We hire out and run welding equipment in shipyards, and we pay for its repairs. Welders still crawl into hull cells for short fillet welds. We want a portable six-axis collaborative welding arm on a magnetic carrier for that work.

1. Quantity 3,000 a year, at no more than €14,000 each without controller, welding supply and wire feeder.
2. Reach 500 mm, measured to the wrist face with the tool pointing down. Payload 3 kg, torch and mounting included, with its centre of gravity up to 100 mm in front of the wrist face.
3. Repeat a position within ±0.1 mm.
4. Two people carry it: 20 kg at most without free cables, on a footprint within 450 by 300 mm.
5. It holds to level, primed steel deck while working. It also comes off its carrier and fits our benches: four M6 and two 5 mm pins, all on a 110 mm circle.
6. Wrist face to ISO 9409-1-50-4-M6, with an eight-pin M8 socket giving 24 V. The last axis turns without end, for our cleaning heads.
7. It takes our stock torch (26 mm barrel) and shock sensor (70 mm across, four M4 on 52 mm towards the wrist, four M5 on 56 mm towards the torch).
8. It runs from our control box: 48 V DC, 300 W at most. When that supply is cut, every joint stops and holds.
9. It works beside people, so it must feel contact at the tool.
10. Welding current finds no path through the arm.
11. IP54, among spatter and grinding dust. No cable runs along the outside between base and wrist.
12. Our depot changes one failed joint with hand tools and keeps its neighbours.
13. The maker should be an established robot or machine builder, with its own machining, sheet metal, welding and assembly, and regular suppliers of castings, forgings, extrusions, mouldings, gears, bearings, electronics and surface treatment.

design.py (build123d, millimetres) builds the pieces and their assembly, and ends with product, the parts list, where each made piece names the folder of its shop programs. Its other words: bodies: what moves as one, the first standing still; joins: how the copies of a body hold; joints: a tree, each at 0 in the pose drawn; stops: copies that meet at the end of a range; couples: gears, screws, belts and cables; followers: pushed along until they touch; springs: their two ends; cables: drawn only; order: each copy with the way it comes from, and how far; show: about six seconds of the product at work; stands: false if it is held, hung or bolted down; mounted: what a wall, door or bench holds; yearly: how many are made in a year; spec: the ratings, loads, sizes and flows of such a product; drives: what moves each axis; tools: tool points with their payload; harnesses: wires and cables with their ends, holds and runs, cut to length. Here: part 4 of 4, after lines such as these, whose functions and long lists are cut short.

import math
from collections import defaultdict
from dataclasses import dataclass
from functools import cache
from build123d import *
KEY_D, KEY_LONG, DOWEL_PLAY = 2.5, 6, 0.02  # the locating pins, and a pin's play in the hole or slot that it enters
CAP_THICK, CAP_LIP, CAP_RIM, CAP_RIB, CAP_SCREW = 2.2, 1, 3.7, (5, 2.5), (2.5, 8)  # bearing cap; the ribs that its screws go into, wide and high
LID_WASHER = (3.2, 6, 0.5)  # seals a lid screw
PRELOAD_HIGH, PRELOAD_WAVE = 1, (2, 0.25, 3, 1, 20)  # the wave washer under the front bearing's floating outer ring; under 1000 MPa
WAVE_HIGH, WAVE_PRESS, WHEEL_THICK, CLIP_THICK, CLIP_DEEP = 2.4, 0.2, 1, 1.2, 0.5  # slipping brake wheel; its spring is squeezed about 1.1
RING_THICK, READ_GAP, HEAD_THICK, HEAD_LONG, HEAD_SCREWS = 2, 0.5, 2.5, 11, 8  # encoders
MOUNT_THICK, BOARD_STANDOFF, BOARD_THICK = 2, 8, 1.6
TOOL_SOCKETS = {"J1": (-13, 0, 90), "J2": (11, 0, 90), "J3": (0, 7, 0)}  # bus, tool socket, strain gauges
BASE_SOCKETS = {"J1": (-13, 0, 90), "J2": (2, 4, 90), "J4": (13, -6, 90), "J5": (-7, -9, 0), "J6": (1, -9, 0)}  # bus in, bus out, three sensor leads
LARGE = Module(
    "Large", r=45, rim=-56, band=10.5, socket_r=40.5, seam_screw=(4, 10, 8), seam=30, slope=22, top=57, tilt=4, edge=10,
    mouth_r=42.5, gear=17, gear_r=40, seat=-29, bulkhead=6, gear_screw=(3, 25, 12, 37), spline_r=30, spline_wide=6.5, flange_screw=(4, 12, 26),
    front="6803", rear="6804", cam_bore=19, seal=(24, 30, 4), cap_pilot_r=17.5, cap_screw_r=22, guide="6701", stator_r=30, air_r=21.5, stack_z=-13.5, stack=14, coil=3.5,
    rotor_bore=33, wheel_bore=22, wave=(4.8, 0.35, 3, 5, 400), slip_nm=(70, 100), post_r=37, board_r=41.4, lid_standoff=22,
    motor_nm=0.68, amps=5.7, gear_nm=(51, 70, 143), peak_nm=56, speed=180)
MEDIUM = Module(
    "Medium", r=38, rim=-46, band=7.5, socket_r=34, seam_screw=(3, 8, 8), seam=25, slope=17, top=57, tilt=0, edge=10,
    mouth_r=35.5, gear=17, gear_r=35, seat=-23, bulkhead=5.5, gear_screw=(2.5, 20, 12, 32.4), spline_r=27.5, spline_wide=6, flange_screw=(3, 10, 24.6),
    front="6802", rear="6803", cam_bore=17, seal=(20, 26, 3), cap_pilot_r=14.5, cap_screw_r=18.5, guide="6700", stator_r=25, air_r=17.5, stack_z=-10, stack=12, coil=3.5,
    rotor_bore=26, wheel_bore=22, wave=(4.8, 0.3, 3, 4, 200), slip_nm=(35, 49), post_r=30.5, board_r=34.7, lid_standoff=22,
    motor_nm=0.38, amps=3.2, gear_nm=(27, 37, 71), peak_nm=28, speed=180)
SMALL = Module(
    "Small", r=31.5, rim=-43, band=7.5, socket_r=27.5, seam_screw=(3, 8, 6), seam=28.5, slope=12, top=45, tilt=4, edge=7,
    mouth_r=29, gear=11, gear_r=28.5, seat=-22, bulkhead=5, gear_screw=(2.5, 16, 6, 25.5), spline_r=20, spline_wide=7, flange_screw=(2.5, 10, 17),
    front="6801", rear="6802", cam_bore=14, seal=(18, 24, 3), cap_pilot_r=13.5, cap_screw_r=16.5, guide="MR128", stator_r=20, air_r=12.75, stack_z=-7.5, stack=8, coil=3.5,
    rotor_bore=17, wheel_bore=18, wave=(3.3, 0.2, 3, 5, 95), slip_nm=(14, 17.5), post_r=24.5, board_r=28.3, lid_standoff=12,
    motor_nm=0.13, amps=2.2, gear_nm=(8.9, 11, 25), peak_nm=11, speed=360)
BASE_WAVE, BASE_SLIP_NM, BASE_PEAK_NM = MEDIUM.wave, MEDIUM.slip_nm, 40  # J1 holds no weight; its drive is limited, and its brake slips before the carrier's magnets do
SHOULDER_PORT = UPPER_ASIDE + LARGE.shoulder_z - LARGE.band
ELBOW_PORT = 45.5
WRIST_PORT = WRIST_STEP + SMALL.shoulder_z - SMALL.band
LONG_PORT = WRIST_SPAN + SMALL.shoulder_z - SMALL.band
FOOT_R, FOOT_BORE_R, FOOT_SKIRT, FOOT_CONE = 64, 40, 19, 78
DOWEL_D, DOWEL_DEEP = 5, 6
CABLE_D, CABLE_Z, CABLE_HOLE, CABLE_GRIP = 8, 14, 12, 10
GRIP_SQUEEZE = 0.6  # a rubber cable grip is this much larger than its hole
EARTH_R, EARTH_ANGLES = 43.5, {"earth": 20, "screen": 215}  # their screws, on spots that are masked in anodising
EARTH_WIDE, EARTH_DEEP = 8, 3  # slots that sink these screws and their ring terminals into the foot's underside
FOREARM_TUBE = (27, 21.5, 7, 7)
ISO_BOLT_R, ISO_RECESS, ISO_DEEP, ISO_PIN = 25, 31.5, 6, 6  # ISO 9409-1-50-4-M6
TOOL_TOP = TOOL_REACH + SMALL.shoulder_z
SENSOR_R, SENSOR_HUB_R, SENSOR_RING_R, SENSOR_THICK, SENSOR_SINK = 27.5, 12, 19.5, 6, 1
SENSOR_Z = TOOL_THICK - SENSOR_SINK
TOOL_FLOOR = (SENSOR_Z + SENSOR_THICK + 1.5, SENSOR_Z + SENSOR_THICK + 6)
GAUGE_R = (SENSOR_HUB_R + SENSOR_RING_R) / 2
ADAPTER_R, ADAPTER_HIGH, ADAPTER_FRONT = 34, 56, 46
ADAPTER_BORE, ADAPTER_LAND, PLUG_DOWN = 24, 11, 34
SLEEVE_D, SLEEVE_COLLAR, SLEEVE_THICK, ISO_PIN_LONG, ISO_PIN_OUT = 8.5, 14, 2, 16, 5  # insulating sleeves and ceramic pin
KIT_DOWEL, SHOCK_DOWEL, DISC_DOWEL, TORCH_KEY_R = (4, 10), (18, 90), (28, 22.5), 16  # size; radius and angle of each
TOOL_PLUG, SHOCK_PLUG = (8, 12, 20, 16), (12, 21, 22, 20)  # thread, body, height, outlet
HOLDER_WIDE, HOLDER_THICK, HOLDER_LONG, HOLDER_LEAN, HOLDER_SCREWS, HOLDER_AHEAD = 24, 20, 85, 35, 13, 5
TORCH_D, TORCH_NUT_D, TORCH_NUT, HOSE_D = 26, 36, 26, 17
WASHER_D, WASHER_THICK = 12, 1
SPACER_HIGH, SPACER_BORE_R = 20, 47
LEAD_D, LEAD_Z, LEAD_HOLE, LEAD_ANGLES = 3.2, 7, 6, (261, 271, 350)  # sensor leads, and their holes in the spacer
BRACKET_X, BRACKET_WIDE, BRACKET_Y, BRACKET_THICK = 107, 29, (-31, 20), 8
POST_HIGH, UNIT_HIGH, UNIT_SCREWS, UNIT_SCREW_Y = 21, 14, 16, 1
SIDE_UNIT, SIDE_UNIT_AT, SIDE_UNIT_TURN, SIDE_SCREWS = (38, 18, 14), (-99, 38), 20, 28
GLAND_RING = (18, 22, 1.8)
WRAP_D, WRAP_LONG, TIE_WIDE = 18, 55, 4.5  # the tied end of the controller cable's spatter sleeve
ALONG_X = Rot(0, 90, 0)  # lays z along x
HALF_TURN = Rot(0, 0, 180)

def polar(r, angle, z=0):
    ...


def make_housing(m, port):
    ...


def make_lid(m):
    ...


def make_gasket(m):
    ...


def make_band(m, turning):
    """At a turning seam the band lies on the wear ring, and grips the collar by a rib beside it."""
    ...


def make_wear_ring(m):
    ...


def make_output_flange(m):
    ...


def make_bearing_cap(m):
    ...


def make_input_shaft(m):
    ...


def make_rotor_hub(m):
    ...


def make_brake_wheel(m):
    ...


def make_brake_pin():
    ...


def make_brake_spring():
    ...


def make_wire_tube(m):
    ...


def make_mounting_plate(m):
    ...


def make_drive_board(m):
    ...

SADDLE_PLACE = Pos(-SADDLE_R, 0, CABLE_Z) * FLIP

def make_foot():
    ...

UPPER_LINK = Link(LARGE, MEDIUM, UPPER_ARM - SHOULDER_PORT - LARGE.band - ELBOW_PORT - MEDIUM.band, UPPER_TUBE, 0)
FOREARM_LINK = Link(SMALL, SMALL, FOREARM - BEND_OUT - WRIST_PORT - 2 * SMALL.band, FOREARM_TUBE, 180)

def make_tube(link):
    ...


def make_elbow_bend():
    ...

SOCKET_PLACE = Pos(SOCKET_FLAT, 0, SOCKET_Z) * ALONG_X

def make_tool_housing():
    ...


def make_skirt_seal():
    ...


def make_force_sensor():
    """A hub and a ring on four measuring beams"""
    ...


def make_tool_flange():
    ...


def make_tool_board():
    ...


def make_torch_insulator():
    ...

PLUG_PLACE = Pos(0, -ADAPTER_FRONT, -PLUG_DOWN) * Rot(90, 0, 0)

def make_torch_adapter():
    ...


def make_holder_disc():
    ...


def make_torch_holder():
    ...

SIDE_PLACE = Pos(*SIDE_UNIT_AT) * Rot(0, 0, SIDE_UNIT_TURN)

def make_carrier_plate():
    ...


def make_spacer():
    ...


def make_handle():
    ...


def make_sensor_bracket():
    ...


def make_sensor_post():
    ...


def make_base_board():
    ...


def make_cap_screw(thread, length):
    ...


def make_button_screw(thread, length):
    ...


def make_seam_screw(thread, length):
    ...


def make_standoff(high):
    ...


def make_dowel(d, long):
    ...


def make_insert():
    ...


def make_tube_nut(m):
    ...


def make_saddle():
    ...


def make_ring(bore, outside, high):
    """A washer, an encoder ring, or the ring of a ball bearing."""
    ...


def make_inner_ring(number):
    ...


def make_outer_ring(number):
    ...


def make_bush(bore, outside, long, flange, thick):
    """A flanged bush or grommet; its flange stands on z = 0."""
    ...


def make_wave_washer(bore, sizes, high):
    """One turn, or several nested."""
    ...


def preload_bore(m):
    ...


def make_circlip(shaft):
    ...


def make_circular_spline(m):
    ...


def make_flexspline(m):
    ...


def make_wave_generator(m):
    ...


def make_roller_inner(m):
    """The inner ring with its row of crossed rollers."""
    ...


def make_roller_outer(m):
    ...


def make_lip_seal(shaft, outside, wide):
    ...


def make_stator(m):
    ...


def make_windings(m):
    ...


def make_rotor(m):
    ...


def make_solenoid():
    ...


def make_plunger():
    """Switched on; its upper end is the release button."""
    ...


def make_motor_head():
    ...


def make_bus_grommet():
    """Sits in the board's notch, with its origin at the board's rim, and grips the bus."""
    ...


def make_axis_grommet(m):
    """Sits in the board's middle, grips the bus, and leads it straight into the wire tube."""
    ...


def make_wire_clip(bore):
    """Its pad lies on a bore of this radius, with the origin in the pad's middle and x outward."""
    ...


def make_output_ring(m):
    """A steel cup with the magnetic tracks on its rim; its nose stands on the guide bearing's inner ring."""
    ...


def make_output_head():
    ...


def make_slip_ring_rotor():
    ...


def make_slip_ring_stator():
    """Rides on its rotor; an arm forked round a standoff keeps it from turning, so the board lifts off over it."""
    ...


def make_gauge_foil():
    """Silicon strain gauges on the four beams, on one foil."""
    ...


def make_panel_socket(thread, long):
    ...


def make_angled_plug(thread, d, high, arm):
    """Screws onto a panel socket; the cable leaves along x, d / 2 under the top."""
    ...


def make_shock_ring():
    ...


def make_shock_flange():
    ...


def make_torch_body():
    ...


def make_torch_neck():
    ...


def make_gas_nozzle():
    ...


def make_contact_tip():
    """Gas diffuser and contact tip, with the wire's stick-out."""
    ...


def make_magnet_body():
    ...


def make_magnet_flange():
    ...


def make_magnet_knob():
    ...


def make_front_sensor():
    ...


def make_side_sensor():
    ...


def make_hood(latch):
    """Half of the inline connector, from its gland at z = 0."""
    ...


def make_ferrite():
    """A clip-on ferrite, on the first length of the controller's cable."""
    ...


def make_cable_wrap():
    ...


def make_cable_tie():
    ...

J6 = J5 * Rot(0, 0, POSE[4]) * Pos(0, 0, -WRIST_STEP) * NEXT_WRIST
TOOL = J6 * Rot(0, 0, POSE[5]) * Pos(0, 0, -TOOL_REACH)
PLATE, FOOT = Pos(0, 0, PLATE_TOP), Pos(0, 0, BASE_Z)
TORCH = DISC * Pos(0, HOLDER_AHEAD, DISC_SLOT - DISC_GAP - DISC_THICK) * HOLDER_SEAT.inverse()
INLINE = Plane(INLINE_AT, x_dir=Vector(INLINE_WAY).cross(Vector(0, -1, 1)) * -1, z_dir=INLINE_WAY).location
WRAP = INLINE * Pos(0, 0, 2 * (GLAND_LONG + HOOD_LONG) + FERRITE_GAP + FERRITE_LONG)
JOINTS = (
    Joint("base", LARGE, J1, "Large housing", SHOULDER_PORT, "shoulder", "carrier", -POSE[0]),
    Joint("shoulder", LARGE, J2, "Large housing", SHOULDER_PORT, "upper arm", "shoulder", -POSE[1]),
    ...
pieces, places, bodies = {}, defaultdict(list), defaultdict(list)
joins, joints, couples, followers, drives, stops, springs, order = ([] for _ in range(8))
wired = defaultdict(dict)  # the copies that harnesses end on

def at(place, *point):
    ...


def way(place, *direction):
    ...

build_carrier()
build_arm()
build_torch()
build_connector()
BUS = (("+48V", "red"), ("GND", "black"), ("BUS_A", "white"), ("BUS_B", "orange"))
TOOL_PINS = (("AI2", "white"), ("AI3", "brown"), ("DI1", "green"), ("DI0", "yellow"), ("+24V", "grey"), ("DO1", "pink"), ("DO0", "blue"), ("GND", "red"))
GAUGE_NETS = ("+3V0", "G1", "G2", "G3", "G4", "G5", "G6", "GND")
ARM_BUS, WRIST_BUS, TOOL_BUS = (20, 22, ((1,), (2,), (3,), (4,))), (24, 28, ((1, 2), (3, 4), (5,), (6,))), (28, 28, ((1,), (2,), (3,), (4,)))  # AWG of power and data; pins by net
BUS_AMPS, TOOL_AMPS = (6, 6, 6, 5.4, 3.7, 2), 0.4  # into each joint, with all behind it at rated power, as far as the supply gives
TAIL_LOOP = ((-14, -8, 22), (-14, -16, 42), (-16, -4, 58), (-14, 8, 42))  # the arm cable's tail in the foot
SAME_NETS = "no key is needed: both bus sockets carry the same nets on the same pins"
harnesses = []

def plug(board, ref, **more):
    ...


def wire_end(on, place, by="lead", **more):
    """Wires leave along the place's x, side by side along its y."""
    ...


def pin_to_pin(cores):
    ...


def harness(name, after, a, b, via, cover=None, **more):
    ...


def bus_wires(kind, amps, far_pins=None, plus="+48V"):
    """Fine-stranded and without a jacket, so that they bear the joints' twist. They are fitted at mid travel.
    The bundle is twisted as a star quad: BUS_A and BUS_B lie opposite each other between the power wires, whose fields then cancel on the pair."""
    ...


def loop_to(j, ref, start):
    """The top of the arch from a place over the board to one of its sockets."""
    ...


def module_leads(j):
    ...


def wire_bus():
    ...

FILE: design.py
def wire_tool_end():
    last, upward, downward = JOINTS[-1], Rot(0, -90, 0), ALONG_X
    harness("slip ring feed", "@wrist 3 module", wire_end("Slip ring stator-1", J6 * Pos(0, 0, SMALL.board_z + BOARD_THICK + 3) * Rot(0, 0, -90) * upward),
            plug(wired[last.name]["board"], "J1", keyed=SAME_NETS), [24, loop_to(last, "J1", Pos())], wires=bus_wires(TOOL_BUS, TOOL_AMPS, ((7,), (8,), (5,), (6,)), "TOOL_48V"))
    over = TOOL_TOP - SMALL.band - 3
    harness("tool bus", "@wrist 3 module", wire_end("Slip ring rotor-1", last.out_frame * Pos(0, 0, SMALL.tube_top - 10) * downward), plug("Tool board-1", "J1", fitted_in_place=True),
            [128, at(TOOL, 0, 0, TOOL_TOP), *[at(TOOL * polar(r, angle), 0, 0, over - 1) for r, angle in ((9, 320), (17, 280), (19, 235), (18, 200))]], "twisted", wires=bus_wires(TOOL_BUS, TOOL_AMPS))
    harness("tool socket", "Tool socket-1", wire_end("Tool socket-1", TOOL * SOCKET_PLACE * Pos(0, 0, -6) * downward, "solder", pitch=0.9), plug("Tool board-1", "J2", keyed="a numbered sleeve"),
            [20, at(TOOL, TOOL_SOCKETS["J2"][0] + 4, 0, over)], wires=pin_to_pin((net, f"AWG28 PTFE {colour}", 0.6 if net in ("+24V", "GND", "DO0", "DO1") else 0.1) for net, colour in TOOL_PINS))
    harness("strain gauges", "Tool socket-1", wire_end("Strain gauge foil-1", TOOL * Pos(0, GAUGE_R, SENSOR_Z + SENSOR_THICK + 0.2) * upward, pitch=0.75),
            plug("Tool board-1", "J3", fitted_in_place=True, keyed="a numbered sleeve"), [36, at(TOOL, 0, GAUGE_R, TOOL_FLOOR[1] + 10), at(TOOL, 0, GAUGE_R - 4, over - 1)],
            wires=pin_to_pin((net, f"AWG30 PTFE {colour}", 0.02) for net, (_, colour) in zip(GAUGE_NETS, TOOL_PINS)))
    outlet = lambda place, sizes: place * Pos(sizes[3], 0, sizes[2] - sizes[1] / 2)
    harness("shock sensor lead", "Shock sensor plug-1", wire_end("Tool socket-1", outlet(TOOL * SOCKET_PLACE, TOOL_PLUG), "M8 8", drawn="Tool plug-1"),
            wire_end("Shock sensor socket-1", outlet(TOOL * PLUG_PLACE, SHOCK_PLUG), "M12 4", drawn="Shock sensor plug-1"), [105, at(TOOL, 46, -14, -16), at(TOOL, 44, -46, -32)],
            cables=[{"kind": "2x0.25 cable", "d": 4, "from": "a", "to": "b", "cores": [["+24V", "5", "1", "brown", 0.01], ["DI0", "4", "2", "white", 0.01]]}])
    harness("shock sensor contact", "Shock sensor socket-1", wire_end("Shock sensor ring-1", TOOL * Pos(0, 0, 2 - ADAPTER_HIGH) * Rot(0, 0, 90) * upward, "JST PH 2"),
            wire_end("Shock sensor socket-1", TOOL * Pos(0, 10 - ADAPTER_FRONT, -PLUG_DOWN) * Rot(0, 0, 90)), [95, at(TOOL, 0, 7, -25), at(TOOL, 0, 0, -12), at(TOOL, 0, -6, -25), at(TOOL, 0, -ADAPTER_BORE / 2, -PLUG_DOWN)],
            wires=pin_to_pin((("+24V", "AWG24 brown", 0.01), ("DI0", "AWG24 white", 0.01))))


def wire_carrier():
    def sensor_lead(name, unit, place, ref, outside, number, inside, cores):
        angle, (x, y, _) = LEAD_ANGLES[number - 1], BASE_SOCKETS[ref]
        hole = PLATE * polar(0, angle, LEAD_Z)
        harness(name, "@spacer", wire_end(unit, place), plug("Base board-1", ref, fitted_in_place=True),
                [*outside, "grip", inside, at(hole, SPACER_BORE_R, 0, 0), at(hole, FOOT_BORE_R - 3, 0, 14), at(PLATE * Pos(x, y) * polar(12, angle), 0, 0, 32)],
                holds={"grip": {"by": f"Lead grip-{number}", "at": at(hole, FOOT_R - 3.5, 0, 0), "along": way(hole, 1, 0, 0)}},
                cables=[{"kind": f"{len(cores)}x0.14 cable", "d": LEAD_D, "from": "a", "to": "b", "cores": [[net, str(k), str(k), colour, 0.05] for k, (net, colour) in enumerate(cores, 1)]}])

    supply = [("+24V", "brown"), ("GND", "blue")]
    grip = PLATE * Pos(BRACKET_X - BRACKET_WIDE / 2 - 4, UNIT_SCREW_Y + 4, BRACKET_THICK + POST_HIGH + UNIT_HIGH / 2) * Rot(0, 0, 180)
    sensor_lead("front sensor", "Front sensor-1", grip, "J4", [54], 3, 125, supply + [("RANGE_1", "black")])
    for number, (name, ref, outside, inside, side, cores) in enumerate((("side sensor supply", "J5", 188, 80, -1, supply), ("side sensor signal", "J6", 209, 85, 1, [("RANGE_2", "black"), supply[1]])), 1):
        sweep_round = [at(PLATE * polar(r + 3 * side, angle), 0, 0, LEAD_D / 2 + 0.5) for r, angle in ((100, 194), (100, 222), (94, 250 + 2 * side), (80, 263 + 4 * side))]
        sensor_lead(name, "Side sensor-1", PLATE * SIDE_PLACE * Pos(-3 * side, -SIDE_UNIT[1] / 2, 4) * Rot(0, 0, -90), ref, [outside, *sweep_round], number, inside, cores)

    power = [(net if k else "INLET", colour, BUS_AMPS[0] if k < 2 else 0.05) for k, (net, colour) in enumerate(BUS)]
    sizes = ["0.75 mm2"] * 2 + ["0.34 mm2"] * 3 + ["0.75 mm2"]
    cores = list(zip(power + [("SCREEN", "grey", 0), ("PE", "green-yellow", 0)], sizes, ["bus.1", "bus.2", "bus.3", "bus.4", "screen.1", "earth.1"]))
    inlet = FOOT * Pos(-FOOT_R, 0, CABLE_Z)
    rings = {use: {**wire_end(wired["foot"][use], FOOT * polar(EARTH_R, angle, EARTH_DEEP) * HALF_TURN, "ring M3", fitted_in_place=True, after=wired["foot"][use]), "row": [0, 0, -1]} for use, angle in EARTH_ANGLES.items()}
    # It is threaded, clamped and earthed in the loose foot, underside up; its long tail is plugged with the foot held above the spacer
    harnesses.append({
        "name": "Arm cable", "after": "Cable grip-1",
        "ends": {"box": wire_end("Controller connector-1", INLINE * ALONG_X, "heavy-duty 7", drawn="Arm connector-1", after="Controller connector-1"), "strip": {"by": "strip", "at": at(inlet, 34, 0, 0), "along": [1, 0, 0]},
                 "bus": plug("Base board-1", "J1", fitted_in_place=True, after="@foot"), **rings},
        "holds": {"clamp": {"by": "Cable clamp-1", "at": at(FOOT * SADDLE_PLACE, 0, 0, 0), "along": [1, 0, 0], "after": wired["foot"]["saddle"]}},
        "runs": [["box", 91, "clamp", 15.5, "strip"], {"via": ["strip", 115, *[at(FOOT, *p) for p in TAIL_LOOP], "bus"], "cover": "twisted", "dressed": True},
                 ["strip", 36, "screen"], ["strip", 85, at(FOOT, -12, 18, 12), "earth"]],
        "cables": [{"kind": "white 6-core screened cable with a twisted pair", "d": CABLE_D, "from": "box", "to": "strip",
                    "cores": [[net, str(k), str(k), f"{colour} {size}", amps] for k, ((net, colour, amps), size, _) in enumerate(cores, 1)]}],
        "wires": [[net, f"strip.{k}", pin, f"{size} {colour}", amps] for k, ((net, colour, amps), size, pin) in enumerate(cores, 1)]})


wire_carrier()
for joint in JOINTS:
    module_leads(joint)
wire_bus()
wire_tool_end()

if __name__ == "__main__":
    assembly = Compound(children=[
        *[place * make_carrier_plate() for place in places["Carrier plate"]],  # Carrier plate
        *[place * make_handle() for place in places["Handle"]],  # Handle
        *[place * make_sensor_bracket() for place in places["Sensor bracket"]],  # Sensor bracket
        *[place * make_sensor_post() for place in places["Sensor post"]],  # Sensor post
        *[place * make_base_board() for place in places["Base board"]],  # Base board
        *[place * make_spacer() for place in places["Insulating spacer"]],  # Insulating spacer
        *[place * make_foot() for place in places["Foot"]],  # Foot
        *[place * make_brake_spring() for place in places["Brake spring"]],  # Brake spring
        *[place * make_brake_pin() for place in places["Brake pin"]],  # Brake pin
        *[place * make_tube(UPPER_LINK) for place in places["Upper arm tube"]],  # Upper arm tube
        *[place * make_elbow_bend() for place in places["Elbow bend"]],  # Elbow bend
        *[place * make_tube(FOREARM_LINK) for place in places["Forearm tube"]],  # Forearm tube
        *[place * make_housing(SMALL, LONG_PORT) for place in places["Long port housing"]],  # Long port housing
        *[place * make_tool_flange() for place in places["Tool flange"]],  # Tool flange
        *[place * make_force_sensor() for place in places["Force sensor"]],  # Force sensor
        *[place * make_skirt_seal() for place in places["Skirt seal"]],  # Skirt seal
        *[place * make_tool_housing() for place in places["Tool housing"]],  # Tool housing
        *[place * make_tool_board() for place in places["Tool board"]],  # Tool board
        *[place * make_torch_insulator() for place in places["Torch insulator"]],  # Torch insulator
        *[place * make_torch_adapter() for place in places["Torch adapter"]],  # Torch adapter
        *[place * make_torch_holder() for place in places["Torch holder"]],  # Torch holder
        *[place * make_holder_disc() for place in places["Holder disc"]],  # Holder disc
        *[place * make_housing(LARGE, SHOULDER_PORT) for place in places["Large housing"]],  # Large housing
        *[place * make_input_shaft(LARGE) for place in places["Large input shaft"]],  # Large input shaft
        *[place * make_bearing_cap(LARGE) for place in places["Large bearing cap"]],  # Large bearing cap
        *[place * make_output_flange(LARGE) for place in places["Large output flange"]],  # Large output flange
        *[place * make_wire_tube(LARGE) for place in places["Large wire tube"]],  # Large wire tube
        *[place * make_rotor_hub(LARGE) for place in places["Large rotor hub"]],  # Large rotor hub
        *[place * make_brake_wheel(LARGE) for place in places["Large brake wheel"]],  # Large brake wheel
        *[place * make_mounting_plate(LARGE) for place in places["Large mounting plate"]],  # Large mounting plate
        *[place * make_drive_board(LARGE) for place in places["Large drive board"]],  # Large drive board
        *[place * make_wear_ring(LARGE) for place in places["Large wear ring"]],  # Large wear ring
        *[place * make_band(LARGE, True) for place in places["Large joint band"]],  # Large joint band
        *[place * make_band(LARGE, False) for place in places["Large tube band"]],  # Large tube band
        *[place * make_gasket(LARGE) for place in places["Large lid gasket"]],  # Large lid gasket
        *[place * make_lid(LARGE) for place in places["Large lid"]],  # Large lid
        *[place * make_housing(MEDIUM, ELBOW_PORT) for place in places["Medium housing"]],  # Medium housing
        *[place * make_input_shaft(MEDIUM) for place in places["Medium input shaft"]],  # Medium input shaft
        *[place * make_bearing_cap(MEDIUM) for place in places["Medium bearing cap"]],  # Medium bearing cap
        *[place * make_output_flange(MEDIUM) for place in places["Medium output flange"]],  # Medium output flange
        *[place * make_wire_tube(MEDIUM) for place in places["Medium wire tube"]],  # Medium wire tube
        *[place * make_rotor_hub(MEDIUM) for place in places["Medium rotor hub"]],  # Medium rotor hub
        *[place * make_brake_wheel(MEDIUM) for place in places["Medium brake wheel"]],  # Medium brake wheel
        *[place * make_mounting_plate(MEDIUM) for place in places["Medium mounting plate"]],  # Medium mounting plate
        *[place * make_drive_board(MEDIUM) for place in places["Medium drive board"]],  # Medium drive board
        *[place * make_band(MEDIUM, False) for place in places["Medium tube band"]],  # Medium tube band
        *[place * make_wear_ring(MEDIUM) for place in places["Medium wear ring"]],  # Medium wear ring
        *[place * make_band(MEDIUM, True) for place in places["Medium joint band"]],  # Medium joint band
        *[place * make_gasket(MEDIUM) for place in places["Medium lid gasket"]],  # Medium lid gasket
        *[place * make_lid(MEDIUM) for place in places["Medium lid"]],  # Medium lid
        *[place * make_band(SMALL, False) for place in places["Small tube band"]],  # Small tube band
        *[place * make_housing(SMALL, WRIST_PORT) for place in places["Small housing"]],  # Small housing
        *[place * make_input_shaft(SMALL) for place in places["Small input shaft"]],  # Small input shaft
        *[place * make_bearing_cap(SMALL) for place in places["Small bearing cap"]],  # Small bearing cap
        *[place * make_output_flange(SMALL) for place in places["Small output flange"]],  # Small output flange
        *[place * make_wire_tube(SMALL) for place in places["Small wire tube"]],  # Small wire tube
        *[place * make_rotor_hub(SMALL) for place in places["Small rotor hub"]],  # Small rotor hub
        *[place * make_brake_wheel(SMALL) for place in places["Small brake wheel"]],  # Small brake wheel
        *[place * make_mounting_plate(SMALL) for place in places["Small mounting plate"]],  # Small mounting plate
        *[place * make_drive_board(SMALL) for place in places["Small drive board"]],  # Small drive board
        *[place * make_wear_ring(SMALL) for place in places["Small wear ring"]],  # Small wear ring
        *[place * make_band(SMALL, True) for place in places["Small joint band"]],  # Small joint band
        *[place * make_gasket(SMALL) for place in places["Small lid gasket"]],  # Small lid gasket
        *[place * make_lid(SMALL) for place in places["Small lid"]],  # Small lid
        *[place * make_ring(5.3, WASHER_D, WASHER_THICK) for place in places["Handle washer"]],  # Handle washer
        *[place * make_magnet_body() for place in places["Magnet body"]],  # Magnet body
        *[place * make_magnet_flange() for place in places["Magnet flange"]],  # Magnet flange
        *[place * make_magnet_knob() for place in places["Magnet knob"]],  # Magnet knob
        *[place * make_cap_screw(2.5, 10) for place in places["Magnet screw"]],  # Magnet screw
        *[place * make_front_sensor() for place in places["Front sensor"]],  # Front sensor
        *[place * make_side_sensor() for place in places["Side sensor"]],  # Side sensor
        *[place * make_dowel(DOWEL_D, 2 * DOWEL_DEEP) for place in places["Foot dowel"]],  # Foot dowel
        *[place * make_bush(LEAD_D, LEAD_HOLE + GRIP_SQUEEZE, 8, LEAD_HOLE + 2, 1) for place in places["Lead grip"]],  # Lead grip
        *[place * make_bush(CABLE_D, CABLE_HOLE + GRIP_SQUEEZE, CABLE_GRIP, CABLE_HOLE + 2, 1) for place in places["Cable grip"]],  # Cable grip
        *[place * make_saddle() for place in places["Cable clamp"]],  # Cable clamp
        *[place * make_insert() for place in places["Thread insert"]],  # Thread insert
        *[place * make_dowel(KEY_D, KEY_LONG) for place in places["Locating pin"]],  # Locating pin
        *[place * make_dowel(*KIT_DOWEL) for place in places["Torch dowel"]],  # Torch dowel
        *[place * make_bush(6.2, SLEEVE_D, ADAPTER_LAND - 0.5, SLEEVE_COLLAR, SLEEVE_THICK) for place in places["Insulating sleeve"]],  # Insulating sleeve
        *[place * make_inner_ring("6804") for place in places["Bearing 6804 inner ring"]],  # Bearing 6804 inner ring
        *[place * make_outer_ring("6804") for place in places["Bearing 6804 outer ring"]],  # Bearing 6804 outer ring
        *[place * make_inner_ring("6803") for place in places["Bearing 6803 inner ring"]],  # Bearing 6803 inner ring
        *[place * make_outer_ring("6803") for place in places["Bearing 6803 outer ring"]],  # Bearing 6803 outer ring
        *[place * make_circlip(22) for place in places["Circlip 22"]],  # Circlip 22
        *[place * make_motor_head() for place in places["Motor encoder head"]],  # Motor encoder head
        *[place * make_solenoid() for place in places["Brake solenoid"]],  # Brake solenoid
        *[place * make_plunger() for place in places["Solenoid plunger"]],  # Solenoid plunger
        *[place * make_output_head() for place in places["Output encoder head"]],  # Output encoder head
        *[place * make_bus_grommet() for place in places["Bus grommet"]],  # Bus grommet
        *[place * make_wire_clip(FOREARM_TUBE[1]) for place in places["Wire clip"]],  # Wire clip
        *[place * make_wire_clip(FOOT_BORE_R) for place in places["Foot wire clip"]],  # Foot wire clip
        *[place * make_inner_ring("6802") for place in places["Bearing 6802 inner ring"]],  # Bearing 6802 inner ring
        *[place * make_outer_ring("6802") for place in places["Bearing 6802 outer ring"]],  # Bearing 6802 outer ring
        *[place * make_inner_ring("6801") for place in places["Bearing 6801 inner ring"]],  # Bearing 6801 inner ring
        *[place * make_outer_ring("6801") for place in places["Bearing 6801 outer ring"]],  # Bearing 6801 outer ring
        *[place * make_inner_ring("6701") for place in places["Bearing 6701 inner ring"]],  # Bearing 6701 inner ring
        *[place * make_outer_ring("6701") for place in places["Bearing 6701 outer ring"]],  # Bearing 6701 outer ring
        *[place * make_inner_ring("6700") for place in places["Bearing 6700 inner ring"]],  # Bearing 6700 inner ring
        *[place * make_outer_ring("6700") for place in places["Bearing 6700 outer ring"]],  # Bearing 6700 outer ring
        *[place * make_inner_ring("MR128") for place in places["Bearing MR128 inner ring"]],  # Bearing MR128 inner ring
        *[place * make_outer_ring("MR128") for place in places["Bearing MR128 outer ring"]],  # Bearing MR128 outer ring
        *[place * make_circlip(18) for place in places["Circlip 18"]],  # Circlip 18
        *[place * make_slip_ring_stator() for place in places["Slip ring stator"]],  # Slip ring stator
        *[place * make_slip_ring_rotor() for place in places["Slip ring rotor"]],  # Slip ring rotor
        *[place * make_gauge_foil() for place in places["Strain gauge foil"]],  # Strain gauge foil
        *[place * make_panel_socket(8, 6) for place in places["Tool socket"]],  # Tool socket
        *[place * make_ring(*LID_WASHER) for place in places["Lid washer"]],  # Lid washer
        *[place * make_dowel(ISO_PIN, ISO_PIN_LONG) for place in places["Tool dowel"]],  # Tool dowel
        *[place * make_panel_socket(12, 10) for place in places["Shock sensor socket"]],  # Shock sensor socket
        *[place * make_shock_ring() for place in places["Shock sensor ring"]],  # Shock sensor ring
        *[place * make_shock_flange() for place in places["Shock sensor flange"]],  # Shock sensor flange
        *[place * make_torch_body() for place in places["Torch body"]],  # Torch body
        *[place * make_torch_neck() for place in places["Torch neck"]],  # Torch neck
        *[place * make_contact_tip() for place in places["Contact tip"]],  # Contact tip
        *[place * make_gas_nozzle() for place in places["Gas nozzle"]],  # Gas nozzle
        *[place * make_angled_plug(*TOOL_PLUG) for place in places["Tool plug"]],  # Tool plug
        *[place * make_angled_plug(*SHOCK_PLUG) for place in places["Shock sensor plug"]],  # Shock sensor plug
        *[place * make_hood(False) for place in places["Arm connector"]],  # Arm connector
        *[place * make_hood(True) for place in places["Controller connector"]],  # Controller connector
        *[place * make_ferrite() for place in places["Ferrite"]],  # Ferrite
        *[place * make_ring(*GLAND_RING) for place in places["Gland ring"]],  # Gland ring
        *[place * make_cable_wrap() for place in places["Cable wrap"]],  # Cable wrap
        *[place * make_cable_tie() for place in places["Cable tie"]],  # Cable tie
        *[place * make_stator(LARGE) for place in places["Large stator"]],  # Large stator
        *[place * make_windings(LARGE) for place in places["Large windings"]],  # Large windings
        *[place * make_lip_seal(*LARGE.seal) for place in places["Large shaft seal"]],  # Large shaft seal
        *[place * make_wave_generator(LARGE) for place in places["Large wave generator"]],  # Large wave generator
        *[place * make_flexspline(LARGE) for place in places["Large flexspline"]],  # Large flexspline
        *[place * make_circular_spline(LARGE) for place in places["Large circular spline"]],  # Large circular spline
        *[place * make_roller_outer(LARGE) for place in places["Large output bearing outer ring"]],  # Large output bearing outer ring
        *[place * make_roller_inner(LARGE) for place in places["Large output bearing inner ring"]],  # Large output bearing inner ring
        *[place * make_lip_seal(2 * LARGE.spline_r, 2 * LARGE.spline_r + 5, 2.5) for place in places["Large output seal"]],  # Large output seal
        *[place * make_bush(LARGE.tube_bore - 1, LARGE.tube_bore + 0.4, 4, LARGE.tube_d + 1, 1) for place in places["Large grommet"]],  # Large grommet
        *[place * make_axis_grommet(LARGE) for place in places["Large axis grommet"]],  # Large axis grommet
        *[place * make_rotor(LARGE) for place in places["Large rotor"]],  # Large rotor
        *[place * make_wave_washer(LARGE.wave_bore, BASE_WAVE, WAVE_HIGH) for place in places["Base wave washer"]],  # Base wave washer
        *[place * make_ring(*LARGE.shim) for place in places["Base brake shim"]],  # Base brake shim
        *[place * make_wave_washer(LARGE.wave_bore, LARGE.wave, WAVE_HIGH) for place in places["Large wave washer"]],  # Large wave washer
        *[place * make_ring(*LARGE.shim) for place in places["Large brake shim"]],  # Large brake shim
        *[place * make_wave_washer(preload_bore(LARGE), PRELOAD_WAVE, PRELOAD_HIGH) for place in places["Large preload washer"]],  # Large preload washer
        *[place * make_ring(LARGE.wheel_bore - 2, 2 * LARGE.ring_r, RING_THICK) for place in places["Large motor encoder ring"]],  # Large motor encoder ring
        *[place * make_tube_nut(LARGE) for place in places["Large tube nut"]],  # Large tube nut
        *[place * make_output_ring(LARGE) for place in places["Large output encoder ring"]],  # Large output encoder ring
        *[place * make_stator(MEDIUM) for place in places["Medium stator"]],  # Medium stator
        *[place * make_windings(MEDIUM) for place in places["Medium windings"]],  # Medium windings
        *[place * make_lip_seal(*MEDIUM.seal) for place in places["Medium shaft seal"]],  # Medium shaft seal
        *[place * make_wave_generator(MEDIUM) for place in places["Medium wave generator"]],  # Medium wave generator
        *[place * make_flexspline(MEDIUM) for place in places["Medium flexspline"]],  # Medium flexspline
        *[place * make_circular_spline(MEDIUM) for place in places["Medium circular spline"]],  # Medium circular spline
        *[place * make_roller_outer(MEDIUM) for place in places["Medium output bearing outer ring"]],  # Medium output bearing outer ring
        *[place * make_roller_inner(MEDIUM) for place in places["Medium output bearing inner ring"]],  # Medium output bearing inner ring
        *[place * make_lip_seal(2 * MEDIUM.spline_r, 2 * MEDIUM.spline_r + 5, 2.5) for place in places["Medium output seal"]],  # Medium output seal
        *[place * make_bush(MEDIUM.tube_bore - 1, MEDIUM.tube_bore + 0.4, 4, MEDIUM.tube_d + 1, 1) for place in places["Medium grommet"]],  # Medium grommet
        *[place * make_axis_grommet(MEDIUM) for place in places["Medium axis grommet"]],  # Medium axis grommet
        *[place * make_rotor(MEDIUM) for place in places["Medium rotor"]],  # Medium rotor
        *[place * make_wave_washer(MEDIUM.wave_bore, MEDIUM.wave, WAVE_HIGH) for place in places["Medium wave washer"]],  # Medium wave washer
        *[place * make_ring(*MEDIUM.shim) for place in places["Medium brake shim"]],  # Medium brake shim
        *[place * make_wave_washer(preload_bore(MEDIUM), PRELOAD_WAVE, PRELOAD_HIGH) for place in places["Medium preload washer"]],  # Medium preload washer
        *[place * make_ring(MEDIUM.wheel_bore - 2, 2 * MEDIUM.ring_r, RING_THICK) for place in places["Medium motor encoder ring"]],  # Medium motor encoder ring
        *[place * make_tube_nut(MEDIUM) for place in places["Medium tube nut"]],  # Medium tube nut
        *[place * make_output_ring(MEDIUM) for place in places["Medium output encoder ring"]],  # Medium output encoder ring
        *[place * make_stator(SMALL) for place in places["Small stator"]],  # Small stator
        *[place * make_windings(SMALL) for place in places["Small windings"]],  # Small windings
        *[place * make_lip_seal(*SMALL.seal) for place in places["Small shaft seal"]],  # Small shaft seal
        *[place * make_wave_generator(SMALL) for place in places["Small wave generator"]],  # Small wave generator
        *[place * make_flexspline(SMALL) for place in places["Small flexspline"]],  # Small flexspline
        *[place * make_circular_spline(SMALL) for place in places["Small circular spline"]],  # Small circular spline
        *[place * make_roller_outer(SMALL) for place in places["Small output bearing outer ring"]],  # Small output bearing outer ring
        *[place * make_roller_inner(SMALL) for place in places["Small output bearing inner ring"]],  # Small output bearing inner ring
        *[place * make_lip_seal(2 * SMALL.spline_r, 2 * SMALL.spline_r + 5, 2.5) for place in places["Small output seal"]],  # Small output seal
        *[place * make_bush(SMALL.tube_bore - 1, SMALL.tube_bore + 0.4, 4, SMALL.tube_d + 1, 1) for place in places["Small grommet"]],  # Small grommet
        *[place * make_axis_grommet(SMALL) for place in places["Small axis grommet"]],  # Small axis grommet
        *[place * make_rotor(SMALL) for place in places["Small rotor"]],  # Small rotor
        *[place * make_wave_washer(SMALL.wave_bore, SMALL.wave, WAVE_HIGH) for place in places["Small wave washer"]],  # Small wave washer
        *[place * make_ring(*SMALL.shim) for place in places["Small brake shim"]],  # Small brake shim
        *[place * make_wave_washer(preload_bore(SMALL), PRELOAD_WAVE, PRELOAD_HIGH) for place in places["Small preload washer"]],  # Small preload washer
        *[place * make_ring(SMALL.wheel_bore - 2, 2 * SMALL.ring_r, RING_THICK) for place in places["Small motor encoder ring"]],  # Small motor encoder ring
        *[place * make_tube_nut(SMALL) for place in places["Small tube nut"]],  # Small tube nut
        *[place * make_output_ring(SMALL) for place in places["Small output encoder ring"]],  # Small output encoder ring
        *[place * make_cap_screw(5, 20) for place in places["Cap screw M5x20"]],  # Cap screw M5x20
        *[place * make_button_screw(4, 16) for place in places["Button screw M4x16"]],  # Button screw M4x16
        *[place * make_button_screw(5, 16) for place in places["Button screw M5x16"]],  # Button screw M5x16
        *[place * make_cap_screw(4, 12) for place in places["Cap screw M4x12"]],  # Cap screw M4x12
        *[place * make_button_screw(4, 20) for place in places["Button screw M4x20"]],  # Button screw M4x20
        *[place * make_cap_screw(3, 20) for place in places["Cap screw M3x20"]],  # Cap screw M3x20
        *[place * make_standoff(5) for place in places["Standoff M3x5"]],  # Standoff M3x5
        *[place * make_button_screw(3, 5) for place in places["Button screw M3x5"]],  # Button screw M3x5
        *[place * make_button_screw(3, 6) for place in places["Button screw M3x6"]],  # Button screw M3x6
        *[place * make_cap_screw(6, 35) for place in places["Cap screw M6x35"]],  # Cap screw M6x35
        *[place * make_button_screw(6, 20) for place in places["Button screw M6x20"]],  # Button screw M6x20
        *[place * make_cap_screw(3, 12) for place in places["Cap screw M3x12"]],  # Cap screw M3x12
        *[place * make_seam_screw(*CAP_SCREW) for place in places["Bearing cap screw M2.5x8"]],  # Bearing cap screw M2.5x8
        *[place * make_cap_screw(3, 25) for place in places["Cap screw M3x25"]],  # Cap screw M3x25
        *[place * make_cap_screw(2, 4) for place in places["Cap screw M2x4"]],  # Cap screw M2x4
        *[place * make_standoff(8) for place in places["Standoff M3x8"]],  # Standoff M3x8
        *[place * make_standoff(22) for place in places["Standoff M3x22"]],  # Standoff M3x22
        *[place * make_seam_screw(4, 10) for place in places["Seam screw M4x10"]],  # Seam screw M4x10
        *[place * make_cap_screw(3, 10) for place in places["Cap screw M3x10"]],  # Cap screw M3x10
        *[place * make_seam_screw(3, 8) for place in places["Seam screw M3x8"]],  # Seam screw M3x8
        *[place * make_cap_screw(2.5, 20) for place in places["Cap screw M2.5x20"]],  # Cap screw M2.5x20
        *[place * make_cap_screw(2.5, 16) for place in places["Cap screw M2.5x16"]],  # Cap screw M2.5x16
        *[place * make_cap_screw(2.5, 10) for place in places["Cap screw M2.5x10"]],  # Cap screw M2.5x10
        *[place * make_standoff(12) for place in places["Standoff M3x12"]],  # Standoff M3x12
        *[place * make_cap_screw(3, 8) for place in places["Cap screw M3x8"]],  # Cap screw M3x8
        *[place * make_cap_screw(3, 5) for place in places["Cap screw M3x5"]],  # Cap screw M3x5
        *[place * make_cap_screw(6, 20) for place in places["Cap screw M6x20"]],  # Cap screw M6x20
        *[place * make_button_screw(4, 8) for place in places["Button screw M4x8"]],  # Button screw M4x8
        *[place * make_cap_screw(4, 30) for place in places["Cap screw M4x30"]],  # Cap screw M4x30
        *[place * make_cap_screw(5, 16) for place in places["Cap screw M5x16"]],  # Cap screw M5x16
        *[place * make_cap_screw(4, 16) for place in places["Cap screw M4x16"]],  # Cap screw M4x16
    ])

WELD_PATH = (((5, -21, 45, 71, 1, -24), 1.1, False), ((-5, -11, 50, 63, 0, -14), 0.7, True), ((-23, -9, 51, 62, -1, -11), 0.7, True), ((-31, -18, 50, 68, -9, 13), 0.7, True),
             ((-7, 5, 46, 35, -26, 37), 0.8, True), ((9, 5, 20, -5, -34, 58), 0.8, True), ((0, 0, 0, 0, 0, 0), 1, False))

product = {
    "name": "Six-axis collaborative welding arm on a magnetic carrier",
    "yearly": 3000,
    "pieces": pieces,
    "bodies": dict(bodies),
    "joins": joins,
    "joints": sorted(joints, key=lambda joint: joint["name"] not in [j.name for j in JOINTS]),
    "couples": couples,
    "followers": followers,
    "drives": drives,
    "stops": stops,
    "springs": springs,
    "tools": [{"on": "Tool flange-1", "at": at(TOOL, 0, 0, 0), "payload_kg": 3}],
    "harnesses": harnesses,
    # The torch's hose package (wire, gas, welding current) and the control box's cable hang free; they belong to feeder and box, and are only drawn
    "cables": [{"d": HOSE_D, "finish": "black rubber", "through": [
        ["tool end", at(TORCH, 0, 0, HOLDER_THICK / 2 + TORCH_NUT), way(TORCH)], ["carrier", [99, -53, 278], [0.46, -0.84, -0.3]],
        ["carrier", [178, -251, 202], [0.22, -0.88, -0.42]], ["carrier", [215, -560, HOSE_D / 2], [0, -1, 0]]]},
        {"d": WRAP_D, "finish": "black rubber", "through": [  # to the control box, in its sleeve
            ["carrier", at(WRAP, 0, 0, WRAP_LONG), way(WRAP)], ["carrier", [-400, 35, 262], [-1, 0, -0.2]], ["carrier", [-640, 35, WRAP_D / 2], [-1, 0, 0]]]}],
    "order": order,
    "stands": False,
    "mounted": [f"Magnet body-{k}" for k in (1, 2, 3, 4)],  # the steel deck holds the magnets
    "show": [{"move": {f"magnet {k}": 180 for k in (1, 2, 3, 4)}, "seconds": 0.6}]
            + [{"move": {j.name: angle for j, angle in zip(JOINTS, angles)}, "seconds": seconds, "steady": welding} for angles, seconds, welding in WELD_PATH],
    "spec": {
        "grams": 16400,
        "volts": 48, "watts": 300, "ip": 54,
        "mates": [["Foot-1", "PCD 110"], ["Tool flange-1", "PCD 50"]]},
}
